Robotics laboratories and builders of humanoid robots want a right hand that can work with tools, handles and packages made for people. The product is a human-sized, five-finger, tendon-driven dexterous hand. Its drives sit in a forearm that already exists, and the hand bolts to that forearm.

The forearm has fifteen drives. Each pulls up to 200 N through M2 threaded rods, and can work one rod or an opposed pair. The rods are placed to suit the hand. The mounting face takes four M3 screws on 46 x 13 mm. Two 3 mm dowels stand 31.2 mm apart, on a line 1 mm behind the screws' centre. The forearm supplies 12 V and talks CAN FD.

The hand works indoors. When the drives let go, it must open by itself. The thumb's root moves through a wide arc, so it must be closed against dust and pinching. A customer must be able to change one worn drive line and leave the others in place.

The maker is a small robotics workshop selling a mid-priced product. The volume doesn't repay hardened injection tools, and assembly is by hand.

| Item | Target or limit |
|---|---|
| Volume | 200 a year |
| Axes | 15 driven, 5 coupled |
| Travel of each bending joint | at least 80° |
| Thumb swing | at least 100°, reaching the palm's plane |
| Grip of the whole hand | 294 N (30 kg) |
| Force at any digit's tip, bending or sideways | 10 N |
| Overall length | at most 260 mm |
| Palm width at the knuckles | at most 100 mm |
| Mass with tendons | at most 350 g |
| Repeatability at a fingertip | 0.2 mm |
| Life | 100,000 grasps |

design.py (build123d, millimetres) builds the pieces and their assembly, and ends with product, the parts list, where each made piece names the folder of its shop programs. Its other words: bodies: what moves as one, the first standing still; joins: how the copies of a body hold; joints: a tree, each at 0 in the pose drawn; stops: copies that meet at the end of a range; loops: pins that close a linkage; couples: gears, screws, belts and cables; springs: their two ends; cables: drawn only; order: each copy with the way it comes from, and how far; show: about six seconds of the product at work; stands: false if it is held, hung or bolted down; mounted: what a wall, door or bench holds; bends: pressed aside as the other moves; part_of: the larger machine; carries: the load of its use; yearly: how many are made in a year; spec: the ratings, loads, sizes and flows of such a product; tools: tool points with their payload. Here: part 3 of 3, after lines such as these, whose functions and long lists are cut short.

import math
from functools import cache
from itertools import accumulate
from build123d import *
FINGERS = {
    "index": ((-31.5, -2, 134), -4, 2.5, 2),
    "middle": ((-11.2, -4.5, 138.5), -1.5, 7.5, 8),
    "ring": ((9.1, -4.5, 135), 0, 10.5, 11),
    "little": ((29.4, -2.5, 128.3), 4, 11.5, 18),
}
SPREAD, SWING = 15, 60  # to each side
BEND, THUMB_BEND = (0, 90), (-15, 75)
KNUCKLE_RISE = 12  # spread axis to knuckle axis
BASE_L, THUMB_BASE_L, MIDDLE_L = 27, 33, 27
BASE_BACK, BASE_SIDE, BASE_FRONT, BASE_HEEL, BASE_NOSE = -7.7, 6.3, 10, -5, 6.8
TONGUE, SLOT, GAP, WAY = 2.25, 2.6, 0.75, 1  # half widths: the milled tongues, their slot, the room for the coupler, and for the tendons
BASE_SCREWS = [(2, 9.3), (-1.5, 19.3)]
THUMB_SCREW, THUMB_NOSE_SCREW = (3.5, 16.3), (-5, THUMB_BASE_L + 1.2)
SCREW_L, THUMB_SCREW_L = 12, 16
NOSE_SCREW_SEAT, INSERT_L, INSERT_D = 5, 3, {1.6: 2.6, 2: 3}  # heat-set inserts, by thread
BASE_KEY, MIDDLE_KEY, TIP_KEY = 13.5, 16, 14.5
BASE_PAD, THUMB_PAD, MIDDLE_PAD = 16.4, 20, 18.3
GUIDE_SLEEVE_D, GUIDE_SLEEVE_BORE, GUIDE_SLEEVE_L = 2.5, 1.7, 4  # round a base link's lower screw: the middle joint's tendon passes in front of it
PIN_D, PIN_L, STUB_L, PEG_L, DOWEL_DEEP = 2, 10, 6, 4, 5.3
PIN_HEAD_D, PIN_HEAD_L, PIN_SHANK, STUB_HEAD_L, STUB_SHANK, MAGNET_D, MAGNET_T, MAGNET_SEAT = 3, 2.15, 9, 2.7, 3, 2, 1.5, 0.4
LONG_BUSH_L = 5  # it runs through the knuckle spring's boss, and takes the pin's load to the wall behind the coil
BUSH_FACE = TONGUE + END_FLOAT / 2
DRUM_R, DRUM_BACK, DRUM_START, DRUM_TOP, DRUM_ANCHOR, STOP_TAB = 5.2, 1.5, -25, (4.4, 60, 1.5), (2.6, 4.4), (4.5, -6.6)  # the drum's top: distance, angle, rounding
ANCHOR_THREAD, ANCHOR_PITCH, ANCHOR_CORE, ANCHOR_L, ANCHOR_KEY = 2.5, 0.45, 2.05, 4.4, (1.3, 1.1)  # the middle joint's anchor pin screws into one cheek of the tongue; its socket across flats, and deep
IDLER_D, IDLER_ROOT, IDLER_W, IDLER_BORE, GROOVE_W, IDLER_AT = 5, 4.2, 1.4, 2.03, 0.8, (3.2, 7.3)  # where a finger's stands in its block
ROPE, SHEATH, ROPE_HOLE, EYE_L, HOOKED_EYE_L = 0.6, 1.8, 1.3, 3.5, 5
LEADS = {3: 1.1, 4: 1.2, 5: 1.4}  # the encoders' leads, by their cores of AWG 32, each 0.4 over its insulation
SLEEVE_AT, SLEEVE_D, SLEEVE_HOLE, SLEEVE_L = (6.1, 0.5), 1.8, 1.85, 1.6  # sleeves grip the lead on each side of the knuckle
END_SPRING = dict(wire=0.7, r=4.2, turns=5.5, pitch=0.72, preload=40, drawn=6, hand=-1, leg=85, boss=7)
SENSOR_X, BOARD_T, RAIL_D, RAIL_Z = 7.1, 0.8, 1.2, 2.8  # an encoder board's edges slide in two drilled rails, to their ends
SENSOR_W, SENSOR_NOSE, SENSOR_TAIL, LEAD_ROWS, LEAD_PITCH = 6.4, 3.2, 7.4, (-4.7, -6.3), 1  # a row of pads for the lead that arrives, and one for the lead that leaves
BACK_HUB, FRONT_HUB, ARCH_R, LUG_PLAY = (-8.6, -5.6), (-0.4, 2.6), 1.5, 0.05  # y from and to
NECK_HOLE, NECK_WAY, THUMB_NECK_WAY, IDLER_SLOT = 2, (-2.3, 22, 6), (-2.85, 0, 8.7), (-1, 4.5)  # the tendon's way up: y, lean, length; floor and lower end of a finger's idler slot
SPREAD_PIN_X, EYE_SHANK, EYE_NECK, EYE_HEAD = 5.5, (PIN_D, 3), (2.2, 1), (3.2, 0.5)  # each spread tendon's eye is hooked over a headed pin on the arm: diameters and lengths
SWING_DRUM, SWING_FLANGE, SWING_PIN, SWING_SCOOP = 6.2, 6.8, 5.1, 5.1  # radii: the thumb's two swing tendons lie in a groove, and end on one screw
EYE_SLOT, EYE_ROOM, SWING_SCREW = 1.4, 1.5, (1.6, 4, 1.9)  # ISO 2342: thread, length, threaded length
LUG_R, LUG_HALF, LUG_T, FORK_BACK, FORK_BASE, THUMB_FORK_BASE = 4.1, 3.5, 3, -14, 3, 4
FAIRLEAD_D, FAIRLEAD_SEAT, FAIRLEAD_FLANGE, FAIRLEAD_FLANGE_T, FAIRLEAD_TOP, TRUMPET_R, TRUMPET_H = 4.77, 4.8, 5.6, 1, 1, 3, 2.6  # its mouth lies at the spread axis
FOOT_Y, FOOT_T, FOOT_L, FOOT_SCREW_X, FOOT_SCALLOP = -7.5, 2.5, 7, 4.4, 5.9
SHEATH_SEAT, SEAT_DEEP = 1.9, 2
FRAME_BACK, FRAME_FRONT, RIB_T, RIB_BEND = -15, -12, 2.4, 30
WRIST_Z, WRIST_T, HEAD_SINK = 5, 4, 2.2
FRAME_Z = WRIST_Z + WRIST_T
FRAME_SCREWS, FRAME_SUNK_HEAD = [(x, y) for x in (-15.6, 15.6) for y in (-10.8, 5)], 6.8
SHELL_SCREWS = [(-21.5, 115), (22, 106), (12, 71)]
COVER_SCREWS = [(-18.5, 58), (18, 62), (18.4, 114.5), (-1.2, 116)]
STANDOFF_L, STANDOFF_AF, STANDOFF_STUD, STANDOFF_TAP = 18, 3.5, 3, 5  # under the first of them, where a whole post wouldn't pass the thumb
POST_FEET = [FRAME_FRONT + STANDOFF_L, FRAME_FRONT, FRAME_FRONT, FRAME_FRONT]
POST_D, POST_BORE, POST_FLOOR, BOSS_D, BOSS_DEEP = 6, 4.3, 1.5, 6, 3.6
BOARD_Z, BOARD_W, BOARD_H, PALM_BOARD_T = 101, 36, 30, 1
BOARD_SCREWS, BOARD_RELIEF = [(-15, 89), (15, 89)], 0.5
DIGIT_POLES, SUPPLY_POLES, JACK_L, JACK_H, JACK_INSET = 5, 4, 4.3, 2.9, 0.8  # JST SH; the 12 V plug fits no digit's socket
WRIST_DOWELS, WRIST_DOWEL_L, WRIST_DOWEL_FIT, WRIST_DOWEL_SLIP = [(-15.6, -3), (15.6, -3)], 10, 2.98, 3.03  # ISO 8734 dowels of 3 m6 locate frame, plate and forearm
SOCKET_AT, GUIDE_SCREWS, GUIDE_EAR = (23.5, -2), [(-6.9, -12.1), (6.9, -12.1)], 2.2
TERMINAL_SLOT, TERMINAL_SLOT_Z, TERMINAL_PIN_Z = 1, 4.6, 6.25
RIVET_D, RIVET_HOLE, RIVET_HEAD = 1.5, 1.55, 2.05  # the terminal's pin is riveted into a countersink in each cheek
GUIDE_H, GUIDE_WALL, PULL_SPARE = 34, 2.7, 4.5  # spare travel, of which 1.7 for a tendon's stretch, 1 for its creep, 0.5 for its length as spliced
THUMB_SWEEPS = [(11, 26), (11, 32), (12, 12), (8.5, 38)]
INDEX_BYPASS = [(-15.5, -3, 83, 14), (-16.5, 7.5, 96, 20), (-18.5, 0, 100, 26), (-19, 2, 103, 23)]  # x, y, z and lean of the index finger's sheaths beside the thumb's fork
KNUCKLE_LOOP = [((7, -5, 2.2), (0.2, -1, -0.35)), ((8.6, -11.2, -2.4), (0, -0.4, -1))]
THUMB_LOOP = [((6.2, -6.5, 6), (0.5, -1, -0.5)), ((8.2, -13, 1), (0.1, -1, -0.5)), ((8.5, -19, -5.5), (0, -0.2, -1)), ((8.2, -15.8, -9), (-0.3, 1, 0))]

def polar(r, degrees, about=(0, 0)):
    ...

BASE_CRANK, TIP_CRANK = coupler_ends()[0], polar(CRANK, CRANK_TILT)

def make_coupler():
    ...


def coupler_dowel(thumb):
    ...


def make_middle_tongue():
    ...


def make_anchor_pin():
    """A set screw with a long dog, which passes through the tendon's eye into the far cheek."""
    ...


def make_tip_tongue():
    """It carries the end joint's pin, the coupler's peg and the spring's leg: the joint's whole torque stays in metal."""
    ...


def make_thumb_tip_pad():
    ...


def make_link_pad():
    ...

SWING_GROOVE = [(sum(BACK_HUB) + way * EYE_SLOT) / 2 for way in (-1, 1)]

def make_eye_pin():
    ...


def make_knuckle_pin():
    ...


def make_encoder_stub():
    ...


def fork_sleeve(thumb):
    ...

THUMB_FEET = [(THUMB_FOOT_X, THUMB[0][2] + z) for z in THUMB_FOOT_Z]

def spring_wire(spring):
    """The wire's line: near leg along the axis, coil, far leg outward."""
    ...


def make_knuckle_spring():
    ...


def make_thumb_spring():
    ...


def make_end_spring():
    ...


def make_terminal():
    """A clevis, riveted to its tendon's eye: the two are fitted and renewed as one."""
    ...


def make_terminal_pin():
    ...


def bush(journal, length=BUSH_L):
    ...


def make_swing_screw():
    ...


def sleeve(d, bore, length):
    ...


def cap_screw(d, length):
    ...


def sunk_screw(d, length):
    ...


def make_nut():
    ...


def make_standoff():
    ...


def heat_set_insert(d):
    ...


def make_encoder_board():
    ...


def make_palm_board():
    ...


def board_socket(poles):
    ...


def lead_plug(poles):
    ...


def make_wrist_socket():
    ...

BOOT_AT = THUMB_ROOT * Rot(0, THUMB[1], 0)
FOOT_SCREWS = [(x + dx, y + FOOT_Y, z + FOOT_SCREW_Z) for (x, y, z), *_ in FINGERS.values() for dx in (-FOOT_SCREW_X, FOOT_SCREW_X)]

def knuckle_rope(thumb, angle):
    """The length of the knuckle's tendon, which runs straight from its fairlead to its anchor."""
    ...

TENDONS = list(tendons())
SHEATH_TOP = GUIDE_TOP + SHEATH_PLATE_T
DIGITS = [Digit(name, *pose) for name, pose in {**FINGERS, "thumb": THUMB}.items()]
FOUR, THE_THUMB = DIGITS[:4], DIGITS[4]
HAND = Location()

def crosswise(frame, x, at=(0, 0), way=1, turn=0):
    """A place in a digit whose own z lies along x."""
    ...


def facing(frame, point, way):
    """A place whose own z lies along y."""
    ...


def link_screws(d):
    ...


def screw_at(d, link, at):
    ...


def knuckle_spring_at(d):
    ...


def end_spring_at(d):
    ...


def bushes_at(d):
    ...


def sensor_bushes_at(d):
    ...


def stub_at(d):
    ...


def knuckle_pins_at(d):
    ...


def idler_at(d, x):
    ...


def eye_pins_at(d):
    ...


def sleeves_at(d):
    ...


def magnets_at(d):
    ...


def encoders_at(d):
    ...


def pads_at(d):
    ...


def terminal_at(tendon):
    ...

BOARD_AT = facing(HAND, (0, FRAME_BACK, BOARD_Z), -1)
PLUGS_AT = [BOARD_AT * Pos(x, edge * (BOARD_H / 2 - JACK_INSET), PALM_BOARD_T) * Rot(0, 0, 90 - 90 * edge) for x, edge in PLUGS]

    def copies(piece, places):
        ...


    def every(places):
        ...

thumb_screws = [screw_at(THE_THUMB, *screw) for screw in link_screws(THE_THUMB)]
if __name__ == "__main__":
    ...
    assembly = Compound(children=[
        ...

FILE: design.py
        THE_THUMB.tip * make_thumb_tip_pad(),  # Thumb tip pad-1
        *copies(make_link_pad(), every(pads_at)),  # Link pad
        *copies(make_coupler(), [d.coupler for d in DIGITS]),  # Coupler
        *copies(make_knuckle_spring(), map(knuckle_spring_at, FOUR)),  # Knuckle spring
        knuckle_spring_at(THE_THUMB) * make_thumb_spring(),  # Thumb spring-1
        *copies(make_end_spring(), map(end_spring_at, DIGITS)),  # End spring
        *copies(make_middle_tongue(), [d.middle for d in DIGITS]),  # Middle tongue
        *copies(make_tip_tongue(), [d.tip for d in DIGITS]),  # Tip tongue
        *copies(make_terminal(), map(terminal_at, TENDONS)),  # Terminal
        *copies(make_terminal_pin(), [crosswise(terminal_at(t), 0, (0, TERMINAL_PIN_Z)) for t in TENDONS]),  # Terminal pin
        *copies(make_knuckle_pin(), every(knuckle_pins_at)),  # Knuckle pin
        *copies(make_encoder_stub(), map(stub_at, DIGITS)),  # Encoder stub
        *copies(make_anchor_pin(), [crosswise(d.middle, -TONGUE, DRUM_ANCHOR) for d in DIGITS]),  # Anchor pin
        *copies(make_eye_pin(), [place for d in FOUR for place in eye_pins_at(d)]),  # Eye pin
        facing(THE_THUMB.block, (0, SWING_GROOVE[1] + SWING_SCREW[2] - SWING_SCREW[1], SWING_PIN), 1) * make_swing_screw(),  # Swing screw-1
        *copies(bush(PIN_D), every(bushes_at)),  # Bush
        *copies(bush(PIN_D, LONG_BUSH_L), [crosswise(d.base, -BUSH_FACE, way=-1) for d in DIGITS]),  # Long bush
        *copies(bush(PIN_HEAD_D), every(sensor_bushes_at)),  # Sensor bush
        *copies(sleeve(PIN_D, 0, PIN_L), [crosswise(d.tip, -PIN_L / 2) for d in DIGITS]),  # Joint pin

        *copies(sleeve(PIN_D, 0, PIN_L), [crosswise(d.base, -PIN_L / 2, d.anchor) for d in DIGITS]),  # Link anchor
        *copies(sleeve(PIN_D, 0, STUB_L), [facing(d.block, (0, FRONT_HUB[0], 0), 1) for d in DIGITS]),  # Stub pin
        *copies(sleeve(PIN_D, 0, PIN_L), [crosswise(d.base, -PIN_L / 2, coupler_dowel(d.thumb)) for d in DIGITS]),  # Dowel
        *copies(sleeve(PIN_D, 0, PEG_L), [crosswise(d.tip, -PEG_L / 2, TIP_CRANK) for d in DIGITS]),  # Peg
        *copies(sleeve(PIN_D, 0, PEG_L), [idler_at(d, -PEG_L / 2) for d in FOUR]),  # Idler pin
        *copies(sleeve(GUIDE_SLEEVE_D, GUIDE_SLEEVE_BORE, GUIDE_SLEEVE_L), [crosswise(d.base, -GUIDE_SLEEVE_L / 2, BASE_SCREWS[0]) for d in FOUR]),  # Guide sleeve
        *copies(sleeve(3, 0, WRIST_DOWEL_L), [Pos(*at, WRIST_Z + (WRIST_T - WRIST_DOWEL_L) / 2) for at in WRIST_DOWELS]),  # Wrist dowel
        *copies(sleeve(MAGNET_D, 0, MAGNET_T), every(magnets_at)),  # Magnet
        *copies(make_encoder_board(), every(encoders_at)),  # Encoder board
        *copies(sleeve(SLEEVE_D, LEADS[4], SLEEVE_L), every(sleeves_at)),  # Lead sleeve
        *copies(cap_screw(1.6, SCREW_L), [screw_at(d, *screw) for d in FOUR for screw in link_screws(d)]),  # Link screw
        *copies(cap_screw(1.6, THUMB_SCREW_L), thumb_screws),  # Thumb screw
        *copies(make_nut(), [crosswise(link, -d.heads * d.seat, at, -d.heads) for d in DIGITS for link, at in link_screws(d)]),  # Nut
        crosswise(THE_THUMB.base, NOSE_SCREW_SEAT, THUMB_NOSE_SCREW) * cap_screw(1.6, 8),  # Nose screw-1
        crosswise(THE_THUMB.base, 0, THUMB_NOSE_SCREW) * heat_set_insert(1.6),  # Nose insert-1
        *copies(heat_set_insert(2), [facing(HAND, (x, FRAME_BACK, z), 1) for x, z in SHELL_SCREWS]),  # Insert
        *copies(cap_screw(2, 5), [facing(HAND, (x, y + FOOT_T, z), 1) for x, y, z in FOOT_SCREWS]),  # Fork screw
        *copies(sunk_screw(2, 6), [facing(HAND, (x, FRAME_BACK, z), -1) for x, z in THUMB_FEET]),  # Thumb fork screw
        *copies(cap_screw(2, 6), [facing(HAND, (x, FRAME_FRONT, z), 1) for x, z in SHELL_SCREWS]),  # Shell screw
        *copies(cap_screw(2, 4), [facing(HAND, (x, foot + POST_FLOOR, z), 1) for (x, z), foot in zip(COVER_SCREWS, POST_FEET)]),  # Cover screw
        facing(HAND, (COVER_SCREWS[0][0], FRAME_FRONT, COVER_SCREWS[0][1]), 1) * make_standoff(),  # Standoff-1
        *copies(cap_screw(2, 4), [facing(HAND, (x, FRAME_BACK - PALM_BOARD_T, z), -1) for x, z in BOARD_SCREWS]),  # Board screw
        *copies(sunk_screw(3, 10), [Location((*at, WRIST_Z), (180, 0, 0)) for at in FRAME_SCREWS]),  # Frame screw
        *copies(cap_screw(2, 40), [Location((*at, WRIST_Z + HEAD_SINK), (180, 0, 0)) for at in GUIDE_SCREWS]),  # Guide screw
        BOARD_AT * make_palm_board(),  # Palm board-1
        *copies(board_socket(DIGIT_POLES), PLUGS_AT[:5]),  # Board socket
        *copies(lead_plug(DIGIT_POLES), PLUGS_AT[:5]),  # Lead plug
        PLUGS_AT[5] * board_socket(SUPPLY_POLES),  # Supply socket-1
        PLUGS_AT[5] * lead_plug(SUPPLY_POLES),  # Supply plug-1
        Pos(*SOCKET_AT, FRAME_Z) * make_wrist_socket(),  # Wrist socket-1
    ])


# ---------------------------------------------------------------- the product

def point(frame, *xyz):
    return [round(v, 3) for v in (frame * Pos(*xyz)).position]


def way(frame, *xyz):
    return [round(v, 5) for v in ((frame * Pos(*xyz)).position - frame.position).normalized()]


def numbered(name, first, count):
    return [f"{name}-{first + k + 1}" for k in range(count)]


class Kit:
    """The names of one digit's copies."""

    def __init__(self, n, d):
        own = lambda name: f"Thumb {name}-1" if d.thumb else f"{name.capitalize()}-{n + 1}"
        some = lambda name, count: numbered(name, n * count, count)
        self.base, self.middle, self.tip = ([own(f"{link} {part}") for part in ("spring half", other, "shell")] for link, other in (("base", "sensor half"), ("middle", "plain half"), ("tip", "plain half")))
        self.fork, self.tip_pad = "Thumb fork-1" if d.thumb else f"Knuckle fork-{n + 1}", own("tip pad")
        self.coupler, self.anchor, self.link_anchor, self.end_spring, self.idler, self.dowel, self.peg, self.tongue, self.tip_tongue = (
            f"{name}-{n + 1}" for name in ("Coupler", "Anchor pin", "Link anchor", "End spring", "Idler", "Dowel", "Peg", "Middle tongue", "Tip tongue"))
        self.block, self.knuckle_spring = (f"Thumb {name}-1" if d.thumb else f"Knuckle {name}-{n + 1}" for name in ("block", "spring"))
        self.pads, self.bushes, self.sensor_bushes, self.sleeves = some("Link pad", 2), some("Bush", 4), some("Sensor bush", 3), some("Lead sleeve", 2)
        self.pins, self.stubs = some("Knuckle pin", 2) + some("Joint pin", 1), some("Encoder stub", 1) + some("Stub pin", 1)
        self.magnets, self.encoders = some("Magnet", 3), some("Encoder board", 3)
        self.eye_pins, self.idler_pin, self.guide = ([], [], []) if d.thumb else (some("Eye pin", 2), some("Idler pin", 1), some("Guide sleeve", 1))
        nose = [self.bushes[0], self.sensor_bushes[2]][::d.sensor]
        self.base_bushes = [*some("Long bush", 1), nose[0]], [self.sensor_bushes[1], nose[1]]
        self.fairleads = numbered("Thumb fairlead", 0, 2) if d.thumb else some("Fairlead", 2)
        screws = ["Nose screw-1", *numbered("Thumb screw", 0, 5)] if d.thumb else some("Link screw", 6)
        nuts = [None, *numbered("Nut", 24, 5)] if d.thumb else some("Nut", 6)
        self.screws, self.nuts = ([[name for name in row[k:k + 2] if name] for k in (0, 2, 4)] for row in (screws, nuts))
        self.feet = numbered("Thumb fork screw", 0, 2) if d.thumb else some("Fork screw", 2)


KITS = {d.name: Kit(n, d) for n, d in enumerate(DIGITS)}
bodies, stop_pairs, joins, joints, stops, loops, couples, springs, order, fitting = {"palm": []}, {}, [], [], [], [], [], [], [], {}


def hinge(name, on, moves, frame, axis, span=None, at=0, **more):
    joints.append({"name": name, "type": "hinge", "on": on, "moves": moves, "at": point(frame, 0, 0, 0), "axis": way(frame, *axis), **more})
    if span:
        joints[-1]["range"] = [span[0] - at, span[1] - at]


DRAWN = {joint: (rate, angle) for _, name, joint, _, rate, angle, _ in TENDONS if name == joint + " tendon"}


def pulls(angles):
    """How far each joint's tendon moves from where it stands, to bring the joint to that angle."""
    return {joint + " tendon": round(DRAWN[joint][0] * (angle - DRAWN[joint][1]), 3) for joint, angle in angles.items()}


def moves_aside(digit, joint):
    """What makes room before a joint can run through its whole range."""
    if joint.endswith("spread"):
        order_across = list(FINGERS)
        return {f"{other} spread": math.copysign(SPREAD, n - order_across.index(digit)) for n, other in enumerate(order_across) if other != digit}
    if digit == "thumb":
        return {"thumb knuckle": 0} if joint == "thumb middle" else {}
    return {"thumb swing": SWING} if joint.endswith("knuckle") else {}


for d in DIGITS:
    k, (spread, knuckle, middle, end) = KITS[d.name], d.angles
    block_, base, mid, tip, coupler = (f"{d.name} {part}" for part in ("knuckle block", "base link", "middle link", "tip", "coupler"))
    bodies[block_] = [k.block, k.pins[0], k.idler, *k.idler_pin, *k.eye_pins, *k.stubs, *k.magnets[:2]] + ["Swing screw-1"] * d.thumb
    bodies[base] = [*k.base, k.pads[0], *k.base_bushes[0], *k.base_bushes[1], k.dowel, k.link_anchor, *k.guide, *k.encoders[1:], *k.screws[0], *k.nuts[0], k.sleeves[0], k.knuckle_spring] + ["Nose insert-1"] * d.thumb
    bodies[mid] = [*k.middle, k.tongue, k.pads[1], *k.bushes[1:3], k.pins[1], k.anchor, k.magnets[2], *k.screws[1], *k.nuts[1], k.end_spring]
    bodies[tip] = [*k.tip, k.tip_tongue, k.tip_pad, k.pins[2], k.peg, *k.screws[2], *k.nuts[2]]
    bodies[coupler] = [k.coupler]
    pressed = [(bush_, half) for bushes, half in zip(k.base_bushes, k.base) for bush_ in bushes] + [*zip(k.bushes[1:], [*k.middle[:2], k.fork]), (k.sensor_bushes[0], k.fork)]
    pressed += [(pin, k.block) for pin in (k.pins[0], *k.stubs, *k.eye_pins, *k.idler_pin)] + [(k.pins[1], k.tongue), (k.pins[2], k.tip_tongue), (k.peg, k.tip_tongue)] + [("Nose insert-1", k.base[0])] * d.thumb
    # Whatever is bonded to a link is bonded to one half, so that the other still unscrews.
    glued = [(link[2], link[1]) for link in (k.base, k.middle, k.tip)] + [(k.pads[0], k.base[1]), (k.pads[1], k.middle[1]), (k.tip_pad, k.tip[1])]
    glued += [(part, k.base[1]) for part in (k.dowel, k.link_anchor, *k.guide, k.sleeves[0])] + [(k.tongue, k.middle[1]), (k.tip_tongue, k.tip[1])]
    glued += [(part, k.fork) for part in (*k.fairleads, k.sleeves[1])]
    glued += [*zip(k.magnets, (k.stubs[0], *k.pins[:2])), *zip(k.encoders, (k.fork, k.base[1], k.base[d.sensor > 0]))]
    joins += [[*pair, "press"] for pair in pressed] + [[*pair, "glue"] for pair in glued]

    hinge(d.sideways, "palm", block_, d.root, (0, 1, 0), (-d.turn, d.turn), spread)
    hinge(f"{d.name} knuckle", block_, base, d.head, (-1, 0, 0), d.bend, knuckle)
    hinge(f"{d.name} middle", base, mid, d.middle, (-1, 0, 0), BEND, middle)
    hinge(f"{d.name} end", mid, tip, d.tip, (-1, 0, 0), BEND, end)
    hinge(f"{d.name} coupler pin", base, coupler, d.coupler, (0, 0, -1))
    loops.append({"between": [coupler, tip], "at": point(d.tip, 0, *TIP_CRANK), "axis": way(d.tip, -1, 0, 0)})
    stop_pairs |= {d.sideways: [[k.block, k.fork]] * 2, f"{d.name} knuckle": [[k.base[1], k.block]] * 2, f"{d.name} middle": [[k.middle[0], k.base[0]], [k.tongue, k.base[0]]]}
    for joint, span, at in ((d.sideways, (-d.turn, d.turn), spread), (f"{d.name} knuckle", d.bend, knuckle), (f"{d.name} middle", BEND, middle)):
        stops += [{"joint": joint, "at": limit - at, "between": pair} for limit, pair in zip(span, stop_pairs[joint])]
    for copy, spring, place, near, far in ((k.knuckle_spring, d.spring, knuckle_spring_at(d), block_, base), (k.end_spring, END_SPRING, end_spring_at(d), tip, mid)):
        tips = sorted((spring_wire(spring) @ t for t in (0, 1)), key=lambda v: v.Z)
        springs.append({"copy": copy, "from": [near, point(place, *tips[0])], "to": [far, point(place, *tips[1])]})

    def put(names, frame=None, toward=None, travel=12):
        names = [names] if isinstance(names, str) else names
        return {"put": names, "from": way(frame, *toward), "travel": travel} if frame else {"put": names}

    def close(n):
        return [put(k.screws[n], d.base, (d.heads, 0, 0), 22), put(k.nuts[n], d.base, (-d.heads, 0, 0), 5)]

    def group(name, *steps):
        order.append({"group": f"{d.name} {name}", "steps": list(steps)})
        return f"@{d.name} {name}"

    left, right = (d.base, (-1, 0, 0)), (d.base, (1, 0, 0))
    nose_side = d.base, (d.sensor, 0, 0)
    tip_joint = group("end joint", put(k.tip_tongue), put(k.pins[2], *left), put(k.coupler, d.tip, (0, 1, 0)), put(k.peg, *left))
    tongue_ = group("tongue", put(k.tongue), put(k.pins[1], *nose_side), put(k.magnets[2], *nose_side))
    middle_a = group("middle spring side", put(k.middle[0]), put(k.bushes[1], *right), put(k.end_spring, *right))
    middle_b = group("middle plain side", put(k.middle[1]), put(k.bushes[2], *left))
    group("base spring side", put(k.base[0]), put(k.base_bushes[0], *right), put(k.knuckle_spring, *right), *[put("Nose insert-1", *right), put(k.encoders[2], d.base, (0, -1, 0)), put(k.nuts[0], *left)] * d.thumb)
    base_b = group("base sensor side", put(k.base[1]), put(k.base_bushes[1], *left), put([k.dowel, k.link_anchor, *k.guide], *left), put(k.encoders[1:3 - d.thumb], d.base, (0, -1, 0)), put(k.sleeves[0], d.base, (0, 0, -1)),
                   *[put(k.nuts[0], *right)] * (not d.thumb))
    knuckle_ = group("knuckle", put(k.block), put(k.idler, d.block, (0, 0, 1) if d.thumb else (0, 1, 0)), put([k.pins[0], *k.idler_pin], *right), put(k.magnets[1], *right), *[put(k.eye_pins, d.block, (0, 1, 0))] * (not d.thumb))
    fork_ = group("fork", put(k.fork), put(k.sensor_bushes[0], d.root, (0, -1, 0)), put(k.bushes[3], d.root, (0, 1, 0), 16), put(k.sleeves[1], d.root, (1, 0, 0)))
    # The digit is built with its base link open, until its tendons are hooked on.
    group("digit", put(tip_joint), put(k.tip[1], *right), put(k.tip[0], *left), *close(2), put(tongue_, d.middle, (0, -1, -0.6), 16),
          put(middle_b, *right), put(middle_a, *left), *close(1), put(base_b, *right), put(knuckle_, *left, 20),
          put(fork_, d.block, (0, 0, -1), 16), put(k.stubs[0], d.root, (0, -1, 0)), put(k.stubs[1], d.root, (0, 1, 0), 20), put(k.magnets[0], d.root, (0, -1, 0)), put(k.encoders[0], d.root, (0, -1, 0)),
          put(k.fairleads, d.root, (0, 0, -1), 24), put(k.pads[1], d.middle, (0, 1, 0)), put(k.tip_pad, d.tip, (0, 1, 0)))
    terminals = [f"@terminal {n}" for n, tendon in enumerate(TENDONS, 1) if tendon[0] == d.name]
    fitting[d.name] = [put(f"@{d.name} digit", HAND, (0, 1, 0) if d.thumb else (0, 0, 1), 110), put(k.feet, HAND, (0, -1 if d.thumb else 1, 0)),
                       *[put(terminal, HAND, (0, 0, -1), GUIDE_H + WRIST_T) for terminal in terminals], put(k.anchor, *left), *[put("Swing screw-1", d.block, (0, -1, 0))] * d.thumb,
                       put(f"@{d.name} base spring side", *left), put(k.screws[0], d.base, (d.heads, 0, 0), 22), put(k.pads[0], d.base, (0, 1, 0)),
                       *[put(link[2], frame, (0, -1, 0)) for link, frame in ((k.base, d.base), (k.middle, d.middle), (k.tip, d.tip))]]

# A terminal has spare travel each way: its stroke ends when the joint meets its stop.
for n, (digit, name, joint, at, rate, angle, span) in enumerate(TENDONS):
    travel = [round(rate * (limit - angle), 3) for limit in span]
    bodies[name + " terminal"] = [f"Terminal-{n + 1}", f"Terminal pin-{n + 1}"]
    joins.append([f"Terminal pin-{n + 1}", f"Terminal-{n + 1}", "stake"])
    joints.append({"name": name, "type": "slide", "on": "palm", "moves": name + " terminal", "at": point(terminal_at(TENDONS[n]), 0, 0, 0), "axis": [0, 0, 1], "range": sorted(travel)})
    stops += [{"joint": name, "at": limit, "between": pair} for limit, pair in zip(travel, stop_pairs[joint])]
    if name == joint + " tendon":
        joints[-1] |= {"holds_by": "load", "after": pulls(moves_aside(digit, joint))}
        couples.append({"follows": joint, "drive": name, "ratio": round(1 / rate, 4), "cable": True})
    else:  # the second of a pair pays out what the first takes in
        couples.append({"follows": name, "drive": joint, "ratio": round(rate, 5), "cable": True})

SOCKETS, LEAD_PLUGS = [*numbered("Board socket", 0, 5), "Supply socket-1"], [*numbered("Lead plug", 0, 5), "Supply plug-1"]
joins += [[socket, "Palm board-1", "solder"] for socket in SOCKETS] + [[*pair, "press"] for pair in zip(LEAD_PLUGS, SOCKETS)]
INSERTS, WRIST_PINS = numbered("Insert", 0, len(SHELL_SCREWS)), numbered("Wrist dowel", 0, 2)
joins += [[insert, "Back shell-1", "press"] for insert in INSERTS] + [[dowel, "Wrist plate-1", "press"] for dowel in WRIST_PINS]
joins.append(["Palm pad-1", "Palm cover-1", "glue"])
joins.append(["Thumb boot-1", "Palm cover-1", "snap"])
FRONT, BACK, ABOVE, BELOW = ((HAND, v) for v in ((0, 1, 0), (0, -1, 0), (0, 0, 1), (0, 0, -1)))
order += [{"group": "board", "steps": [put("Palm board-1"), put(SOCKETS, *BACK)]},
          {"group": "shell", "steps": [put("Back shell-1"), put(INSERTS, *FRONT, 30)]},
          *[{"group": f"terminal {n}", "steps": [put(f"Terminal-{n}"), put(f"Terminal pin-{n}", HAND, (1, 0, 0), 5)]} for n in range(1, len(TENDONS) + 1)],
          {"group": "wrist", "steps": [put("Wrist plate-1"), put(WRIST_PINS, *BELOW), put("Wrist socket-1", *ABOVE), put("Tendon guide-1", *ABOVE), put("Sheath plate-1", *ABOVE),
                                       put(numbered("Guide screw", 0, 2), *BELOW, 45)]},
          put("Palm frame-1"), put("@board", *BACK), put(numbered("Board screw", 0, 2), *BACK), put("Standoff-1", *FRONT), put("@wrist", *BELOW, 45), put(numbered("Frame screw", 0, 4), *BELOW)]
# A tendon is spliced to length on a jig and riveted into its terminal. A wire draws its free eye up through the wrist plate, its own bore and its sheath, and the terminal follows.
# The eye is then slipped over its pin, or takes its screw. One is renewed the same way, with the base link's spring half or the palm cover off, and the rest left in place.
order += [step for digit in [*list(FINGERS)[::-1], "thumb"] for step in fitting[digit]]
order += [put(LEAD_PLUGS[:4], *ABOVE, 4), put(LEAD_PLUGS[4:], *BELOW, 4), put("@shell", *BELOW, 160),
          put(numbered("Shell screw", 0, len(SHELL_SCREWS)), *FRONT),
          {"put": ["Palm cover-1"], "path": [[-7, 39, 17], [-6, 32, 28], [-1, 41, 0]]}, put(numbered("Cover screw", 0, 4), *FRONT, 26), put("Palm pad-1", *FRONT, 4),
          {**put("Thumb boot-1", BOOT_AT, (0, *polar(1, 40)), 70), "turn": {"at": point(BOOT_AT, 0, 55, 6), "axis": way(BOOT_AT, -1, 0, 0), "angle": 45}}]  # down the thumb, and round its knuckle


def via(body, frame, at, heading=(0, 0, 1)):
    return [body, point(frame, *at), way(frame, *heading)]


def sheath_way(d, row, at):
    """From the sheath plate in the cuff to the seat in the digit's fork or fairlead."""
    mouth = d.bottom - FAIRLEAD_FLANGE_T * (row < 2)
    through = [via("palm", HAND, (*at, SHEATH_TOP - SEAT_DEEP + 0.3)), via("palm", HAND, (*at, SHEATH_TOP + 0.5))]
    if d.thumb:
        tangent, lean = THUMB_SWEEPS[row]
        x, z = polar(1, 90 + lean)
        through.append(via("palm", Pos(point(d.root, *d.ropes[row], mouth - tangent)), (-tangent * x, 0, -tangent * z), (x, 0, z)))
    elif d.name == "index":  # round the thumb's fork
        x, y, z, lean = INDEX_BYPASS[row]
        through.append(via("palm", HAND, (x, y, z), (-math.tan(math.radians(lean)), 0, 1)))
    return through + [via("palm", d.root, (*d.ropes[row], mouth - 0.3)), via("palm", d.root, (*d.ropes[row], mouth + SEAT_DEEP - 0.3))]


def eye(body, pin, diameter, toward, length=EYE_L):
    """A spliced eye round a pin whose axis is the place's z; the cord arrives from that angle."""
    r, pin = (diameter + ROPE) / 2, pin * Rot(0, 0, toward)
    return [via(body, pin, (*at, 0), (*heading, 0)) for at, heading in (((length - r, 0), (-1, 0)), ((0, r), (-1, 0)), ((-r, 0), (0, -1)), ((0, -r), (1, 0)), ((length - r, 0), (1, 0)))]


def rope_way(d, row):
    """From the fork's floor to the anchor."""
    (x, y), line, idler = d.ropes[row], DRUM_R + ROPE / 2, (IDLER_ROOT + ROPE) / 2
    block_, base, mid = (f"{d.name} {part}" for part in ("knuckle block", "base link", "middle link"))
    if row == 0:  # across the spread axis, behind the idler, and round the middle link's drum
        if d.thumb:
            slant = math.degrees(math.asin((line + idler) / d.length))
            along = 0, *polar(1, 90 - slant)
            rise = [via(block_, d.head, (0, -idler, -1)), via(base, d.base, (0, *polar(idler, 180 - slant)), along)]
        else:  # it passes in front of the knuckle's pin and the guide sleeve
            guide = BASE_SCREWS[0][0] + (GUIDE_SLEEVE_D + ROPE) / 2, BASE_SCREWS[0][1]
            slant = math.degrees(math.atan2(line - guide[0], d.length - guide[1]))
            along, up = (0, *polar(1, 90 - slant)), (0, *polar(1, 90 - NECK_WAY[1]))
            rise = [via(block_, d.block, (0, NECK_WAY[0], 0), up), via(block_, d.block, (0, *polar(idler + ROPE / 2, 180 - NECK_WAY[1], IDLER_AT)), up), via(base, d.base, (0, *guide), along)]
        touch = polar(line, -slant, (0, d.length))
        return [via("palm", d.root, (x, y, -2)), *rise, via(base, d.base, (0, *polar(-line, 90 - slant, touch)), along), *eye(mid, crosswise(d.middle, 0, DRUM_ANCHOR), PIN_D, -32)]
    if row == 1:  # a bowstring across the knuckle
        mouth = (d.base.inverse() * d.root * Pos(x, y, 0)).position
        toward = math.degrees(math.atan2(mouth.Z - d.anchor[1], mouth.Y - d.anchor[0]))
        leaving = (d.root.inverse() * d.base * Pos(0, *d.anchor)).position - Vector(x, y, 0)
        return [via("palm", d.root, (x, y, FAIRLEAD_TOP - TRUMPET_H)), via("palm", d.root, Vector(x, y, 0) + leaving.normalized() * FAIRLEAD_TOP, leaving),
                *eye(base, crosswise(d.base, 0, d.anchor), PIN_D, toward)]
    side = math.copysign(1, x)
    if d.thumb:  # over the drum to the one pin, where the two eyes lie side by side
        u, v = polar(abs(x), 90 - 45 * side)
        return [via("palm", d.root, (x, y, 0)), via(block_, d.block, (u, y, v), (-side, 0, 1)), *eye(block_, facing(d.block, (0, y + side * ROPE / 2, SWING_PIN), -1), SWING_SCREW[0], 90 - 90 * side)]
    return [via("palm", d.root, (x, y, d.floor)), *eye(block_, facing(d.block, (x, y, 0), -1), EYE_NECK[0], -90, HOOKED_EYE_L)]


def lead_ways(d, plug):
    """Three leads, by their cores: from the middle joint's encoder under the white shell to the knuckle's, on to the fork's, and from there to the palm board."""
    base, face, channel = f"{d.name} base link", SENSOR_X - 0.65, BASE_BACK - 0.9
    upper = [via(base, d.base, (d.sensor * face, LEAD_ROWS[1], d.length), (0, -0.2, -1)), via(base, d.base, (d.sensor * 6.1, channel, d.length - 7.5), (0, 0, -1)),
             *[via(base, d.base, (5, channel - 0.2, BASE_KEY), (0.3, 0, -1))] * d.thumb, via(base, d.base, (6.1, channel, 7.5), (0, 0, -1)), via(base, d.base, (face, LEAD_ROWS[1], 0), (0, 0.2, -1))]
    span = [via(base, d.base, (*SLEEVE_AT, z), (0, 0, -1)) for z in (BASE_HEEL + SLEEVE_L + 0.6, BASE_HEEL)]
    span += [via("palm", d.root, *place) for place in (THUMB_LOOP if d.thumb else KNUCKLE_LOOP)]
    span += [via("palm", d.root, (x, *fork_sleeve(d.thumb)), (-1, 0, 0)) for x in (LUG_R, 1)]
    tail = [via("palm", d.root, (0, FORK_BACK + 0.7, LEAD_ROWS[1] - 0.5), (0, -0.2, -1)), via("palm", d.root, (0, FORK_BACK - 0.2, d.bottom - 2), (0, -0.1, -1))]
    x, y, z = point(plug, 0, 2, JACK_H / 2)
    if d.thumb:
        tail += [via("palm", HAND, (-20.6, -11, 69.5), (0, -1, 0)), via("palm", HAND, (-15.5, -16.3, 71.5), (1, -0.1, 0.6))]
    elif d.name in ("index", "little"):
        inward, root = 1 if d.name == "index" else -1, d.root.position
        tail[1] = via("palm", HAND, (root.X + 4 * inward, -16.9, root.Z - SENSOR_TAIL - 4), (inward, -0.1, 0))
        tail.append(via("palm", HAND, (x - 4 * inward, y, z + 4), (inward, 0, 0)))
    return {3: upper, 4: span, 5: tail + [via("palm", plug, (0, 2, JACK_H / 2), (0, -1, 0))]}


# Supply: the forearm's 12 V, 6 A rail, of which the hand takes 0.07 A through the wrist socket, with CAN FD beside it on the same four-core lead.
# Behind a 0.5 A fuse and a diode, the palm board steps it down to 3.3 V, 0.2 A for its controller and the 15 encoders (10 mA each).
# A digit's lead has 3.3 V, ground and the middle joint's angle; each further encoder passes these on and adds its own, to the digit's socket and converter inputs.
# Motors, their drivers and the stop circuit belong to the forearm; when it pays the tendons out, the springs open the hand.
cables = []
for n, (digit, name, _, at, *_) in enumerate(TENDONS):
    d = next(d for d in DIGITS if d.name == digit)
    sheath = sheath_way(d, n % 4, at)
    cables.append({"d": SHEATH, "finish": "stainless steel", "through": sheath})
    start = [[body, at, [-v for v in heading]] for body, at, heading in eye(name + " terminal", crosswise(terminal_at(TENDONS[n]), 0, (0, TERMINAL_PIN_Z)), RIVET_D, 90)[::-1]]
    cables.append({"d": ROPE, "finish": "light grey plastic", "through": [*start, *sheath, *rope_way(d, n % 4)]})
cables += [{"d": LEADS[cores], "finish": "black plastic", "through": through} for d, plug in zip(DIGITS, PLUGS_AT) for cores, through in lead_ways(d, plug).items()]
SUPPLY_WAY = [((*SOCKET_AT, FRAME_Z + 6), (0, 0, 1)), ((21.6, 4.5, 31), (-0.3, 0.4, 1)), ((16.6, 5.5, 39.5), (-0.6, -0.3, 1)), ((14.2, -2, 49), (-0.1, -1, 1)), ((11, -10.6, 58.5), (-0.6, -0.4, 1)), ((5, -14.5, 68), (-0.2, -0.4, 1))]
cables.append({"d": 1.8, "finish": "black plastic", "through": [*[via("palm", HAND, *place) for place in SUPPLY_WAY], via("palm", PLUGS_AT[5], (0, 2, JACK_H / 2), (0, -1, 0))]})


def posture(seconds, **digits):
    """Spread, knuckle and middle angle of each digit named, counted from straight."""
    angles = {joint: angle for d in DIGITS for joint, angle in zip((d.sideways, f"{d.name} knuckle", f"{d.name} middle"), digits.get(d.name, ()))}
    return {"move": pulls(angles), "seconds": seconds}


SHOW = [posture(0.9, index=(-14, 1, 1), middle=(-4, 1, 1), ring=(5, 1, 1), little=(14, 1, 1), thumb=(58, -13, 2)),
        posture(1.1, index=(-4, 49, 30), middle=(-1, 16, 12), ring=(1, 12, 10), little=(6, 8, 8), thumb=(-25, 36, 19)),
        posture(0.4, index=(-4, 14, 10), thumb=(-35, 26, 12)),
        posture(0.7, middle=(-1, 45, 35), thumb=(-47, 37, 21)),
        posture(0.8, index=(-2, 10, 8), middle=(0, 10, 8), ring=(0, 10, 8), little=(2, 10, 8), thumb=(25, 5, 5)),
        posture(1.2, index=(0, 68, 62), middle=(0, 76, 70), ring=(0, 78, 70), little=(0, 80, 72), thumb=(23, 30, 52)),
        posture(1, **{d.name: d.angles for d in DIGITS})]

BLACK, WHITE, GREY = "#2c2c30 plastic", "#f1f0f0 paint", "#b9b9bb rubber"
SPRINGS = ["Knuckle spring", "Thumb spring", "End spring"]
MADE = [("PA12", WHITE, ["Back shell", "Base shell", "Middle shell", "Tip shell", "Thumb base shell", "Thumb middle shell", "Thumb tip shell"]),
        ("PA12", BLACK, ["Palm cover", "Tendon guide", "Base spring half", "Base sensor half", "Middle spring half", "Middle plain half", "Tip spring half", "Tip plain half",
                         "Thumb base spring half", "Thumb base sensor half", "Thumb middle spring half", "Thumb middle plain half", "Thumb tip spring half", "Thumb tip plain half"]),
        ("rubber", GREY, ["Palm pad", "Link pad", "Tip pad", "Thumb tip pad"]), ("silicone", GREY, ["Thumb boot"]),
        ("aluminium 7075-T6", "black anodised", ["Knuckle block", "Thumb block", "Knuckle fork", "Thumb fork", "Palm frame", "Wrist plate", "Sheath plate",
                                                 "Fairlead", "Thumb fairlead", "Middle tongue", "Tip tongue", "Terminal"]),
        ("stainless steel 420", "stainless steel", ["Knuckle pin", "Encoder stub"]), ("stainless steel 303", "stainless steel", ["Anchor pin", "Eye pin"]), ("stainless steel 304", "stainless steel", ["Terminal pin"]),
        ("stainless spring steel 301", "stainless steel", ["Coupler"]), ("spring steel", "spring steel", SPRINGS),
        ("phosphor bronze", "bronze", ["Idler"]), ("FR4", "green plastic", ["Palm board", "Encoder board"])]
pieces = {name: {"folder": name.lower().replace(" ", "_"), "material": material, "finish": finish} for material, finish, names in MADE for name in names}
for name in SPRINGS:
    pieces[name]["flexible"] = True
pieces["Terminal pin"]["set"] = True
pieces["Anchor pin"]["threads"] = [{"male": True, "d": ANCHOR_THREAD, "pitch": ANCHOR_PITCH, "from": [0, 0, 0], "to": [0, 0, TONGUE - GAP]}]
pieces["Middle tongue"]["threads"] = [{"male": False, "d": ANCHOR_THREAD, "pitch": ANCHOR_PITCH, "from": [-TONGUE, *DRUM_ANCHOR], "to": [-GAP, *DRUM_ANCHOR]}]
# Every screw is set with a removable threadlocker that plastics bear.
for name, size in {"Link screw": f"M1.6x{SCREW_L}", "Nose screw": "M1.6x8", "Fork screw": "M2x5", "Shell screw": "M2x6", "Cover screw": "M2x4", "Board screw": "M2x4", "Guide screw": "M2x40"}.items():
    pieces[name] = {"bought": f"ISO4762 {size}", "finish": "blackened steel"}
for name, (diameter, length, grams) in {"Link anchor": (PIN_D, PIN_L, 0.24), "Dowel": (PIN_D, PIN_L, 0.24), "Peg": (PIN_D, PEG_L, 0.1), "Idler pin": (PIN_D, PEG_L, 0.1), "Wrist dowel": (3, WRIST_DOWEL_L, 0.55)}.items():
    pieces[name] = {"bought": f"hardened dowel pin {diameter} m6 x {length}, steel, ISO 8734", "material": "steel", "finish": "steel", "grams": grams}
for name, (length, grams) in {"Joint pin": (PIN_L, 0.24), "Stub pin": (STUB_L, 0.15)}.items():  # journals: the bushes are made for an h shaft
    pieces[name] = {"bought": f"hardened and ground pin {PIN_D} h6 x {length}, steel", "material": "steel", "finish": "steel", "grams": grams}
pieces |= {
    "Thumb screw": {"bought": "ISO4762 M1.6x16", "finish": "stainless steel"},
    "Thumb fork screw": {"bought": "ISO10642 M2x6"},
    "Frame screw": {"bought": "ISO10642 M3x10"},
    "Nut": {"bought": "ISO4032 M1.6", "finish": "blackened steel"},
    "Nose insert": {"bought": "INSERT M1.6x3"},
    "Insert": {"bought": "INSERT M2x3"},
    "Magnet": {"bought": f"MAGNET {MAGNET_D}x{MAGNET_T}"},  # magnetised across its diameter
    "Swing screw": {"bought": "slotted headless screw with shank M1.6 x 4, steel, ISO 2342", "material": "steel", "finish": "steel", "grams": 0.05,
                    "threads": [{"male": True, "d": SWING_SCREW[0], "pitch": 0.35, "from": [0, 0, SWING_SCREW[1] - SWING_SCREW[2]], "to": [0, 0, SWING_SCREW[1]]}]},
    "Guide sleeve": {"bought": "polished spacer sleeve 2.5 x 1.7 x 4, stainless steel", "material": "stainless steel 304", "finish": "stainless steel", "grams": 0.08},
    "Sensor bush": {"bought": "self-lubricating polymer plain bearing bush 3 x 4.5 x 3", "material": "PA6-GF30", "finish": "dark grey plastic", "grams": 0.04},
    "Bush": {"bought": "self-lubricating polymer plain bearing bush 2 x 3.5 x 3", "material": "PA6-GF30", "finish": "dark grey plastic", "grams": 0.03},  # a filled bearing polyamide
    "Long bush": {"bought": "self-lubricating polymer plain bearing bush 2 x 3.5 x 5", "material": "PA6-GF30", "finish": "dark grey plastic", "grams": 0.05},
    "Lead sleeve": {"bought": "neoprene cable sleeve 1.2 x 1.6", "material": "rubber CR", "finish": "black rubber", "grams": 0.01},
    "Board socket": {"bought": "JST SH board socket, 5 poles, side entry, 1 A", "material": "PA6", "finish": "ivory plastic", "grams": 0.1},
    "Lead plug": {"bought": "JST SH keyed plug, 5 poles, 1 A", "material": "PA6", "finish": "white plastic", "grams": 0.06},
    "Supply socket": {"bought": "JST SH board socket, 4 poles, side entry, 1 A", "material": "PA6", "finish": "ivory plastic", "grams": 0.09},
    "Supply plug": {"bought": "JST SH keyed plug, 4 poles, 1 A", "material": "PA6", "finish": "white plastic", "grams": 0.05},
    "Standoff": {"bought": "hexagon standoff M2 x 18, male and female, aluminium", "material": "aluminium 6061-T6", "finish": "aluminium", "grams": 0.5,
                 "threads": [{"male": True, "d": 2, "pitch": 0.4, "from": [0, 0, 0], "to": [0, 0, -STANDOFF_STUD]},
                             {"male": False, "d": 2, "pitch": 0.4, "from": [0, 0, STANDOFF_L], "to": [0, 0, STANDOFF_L - STANDOFF_TAP]}]},
    "Wrist socket": {"bought": "circular panel connector M5, 4 pins, 60 V, 1 A", "material": "brass", "finish": "nickel", "grams": 2,
                     "threads": [{"male": True, "d": 5, "pitch": 0.5, "from": [0, 0, 0], "to": [0, 0, -8]}]},
}

GRIP, TIP_FORCE, TENDON_PULL, PAD_CENTRE = 294, 10, 200, (6, 22)  # N: the whole hand, one fingertip, and what a drive of the forearm pulls
# With the springs, the bushes, and a friction of 0.1 in sheath and fairlead, in the index finger and the thumb, whose sheaths turn most:
# that force at a straight digit's tip asks 110 N of a finger's knuckle tendon, 190 N of the thumb's and 160 N of a middle joint's; sideways, 195 N to spread and 190 N to swing.
# The grip, shared by the fingers' eight pads, asks 150 N of a middle joint's tendon, and of a knuckle's 199 N with both joints at 30 degrees, 160 N at 45 and 100 N in a fist.
# Round anything over 80 across, the drives limit it: to 250 N at 20 degrees.
GRIP_ANGLE, ASSIST = 30, {"straight": 1.3, "gripping": 2.9, "thumb": -(IDLER_ROOT + ROPE) / 2}  # the middle tendon's lever on the knuckle


def knuckle_load(d, angle, moment, middle_moment, assist):
    lever = math.degrees(knuckle_rope(d.thumb, angle - 0.5) - knuckle_rope(d.thumb, angle + 0.5))
    return round((moment - ASSIST[assist] * middle_moment / (DRUM_R + ROPE / 2)) / lever * -math.degrees(DRAWN[f"{d.name} knuckle"][0]))


TIP_MOMENT = TIP_FORCE * (MIDDLE_L + PAD_CENTRE[1])
GRIP_MOMENTS = GRIP / 8 * (BASE_PAD + MIDDLE_PAD + BASE_L * math.cos(math.radians(GRIP_ANGLE))), GRIP / 8 * MIDDLE_PAD
WORK = [row for d, assist in ((FOUR[0], "straight"), (THE_THUMB, "thumb"))
        for row in ((d.sideways, 2 * d.turn, TIP_MOMENT + TIP_FORCE * (KNUCKLE_RISE + d.length)), (f"{d.name} middle", 90, TIP_MOMENT),
                    (f"{d.name} knuckle", 90, knuckle_load(d, d.bend[0], TIP_MOMENT + TIP_FORCE * d.length, TIP_MOMENT, assist)))]
WORK += [("middle knuckle", 90, knuckle_load(FOUR[1], GRIP_ANGLE, *GRIP_MOMENTS, "gripping")), ("middle middle", 90, round(GRIP_MOMENTS[1]))]

product = {
    "name": "Five-finger tendon-driven robot hand",
    "yearly": 200,
    "pieces": pieces, "bodies": bodies, "joins": joins, "joints": joints, "stops": stops, "loops": loops, "couples": couples, "springs": springs,
    "bends": [["Thumb boot-1", name] for part in ("knuckle block", "base link") for name in bodies["thumb " + part]],
    "cables": cables,
    "tools": [{"on": KITS[d.name].tip_pad, "at": point(d.tip, 0, *PAD_CENTRE), "payload_kg": 1} for d in DIGITS],
    "order": order,
    "show": SHOW,
    "stands": False, "mounted": ["Wrist plate-1"], "part_of": "robot forearm with its tendon drives",
    # The tendons' share of the grip stands under "work". Here the same load lies on the open fingers, where it bends frame and wrist most.
    "carries": [{"on": [pad for d in FOUR for pad in KITS[d.name].pads], "newtons": GRIP, "way": [0, -1, 0]}],
    "spec": {"size": [None, None, 230], "grams": 290, "volts": 12, "mates": [["Wrist plate-1", "M3"]],
             "work": [{"drive": joint + " tendon", "by": "motor", "out": joint, "travel": travel, "newtons": moment, "rated": TENDON_PULL} for joint, travel, moment in WORK]},
}
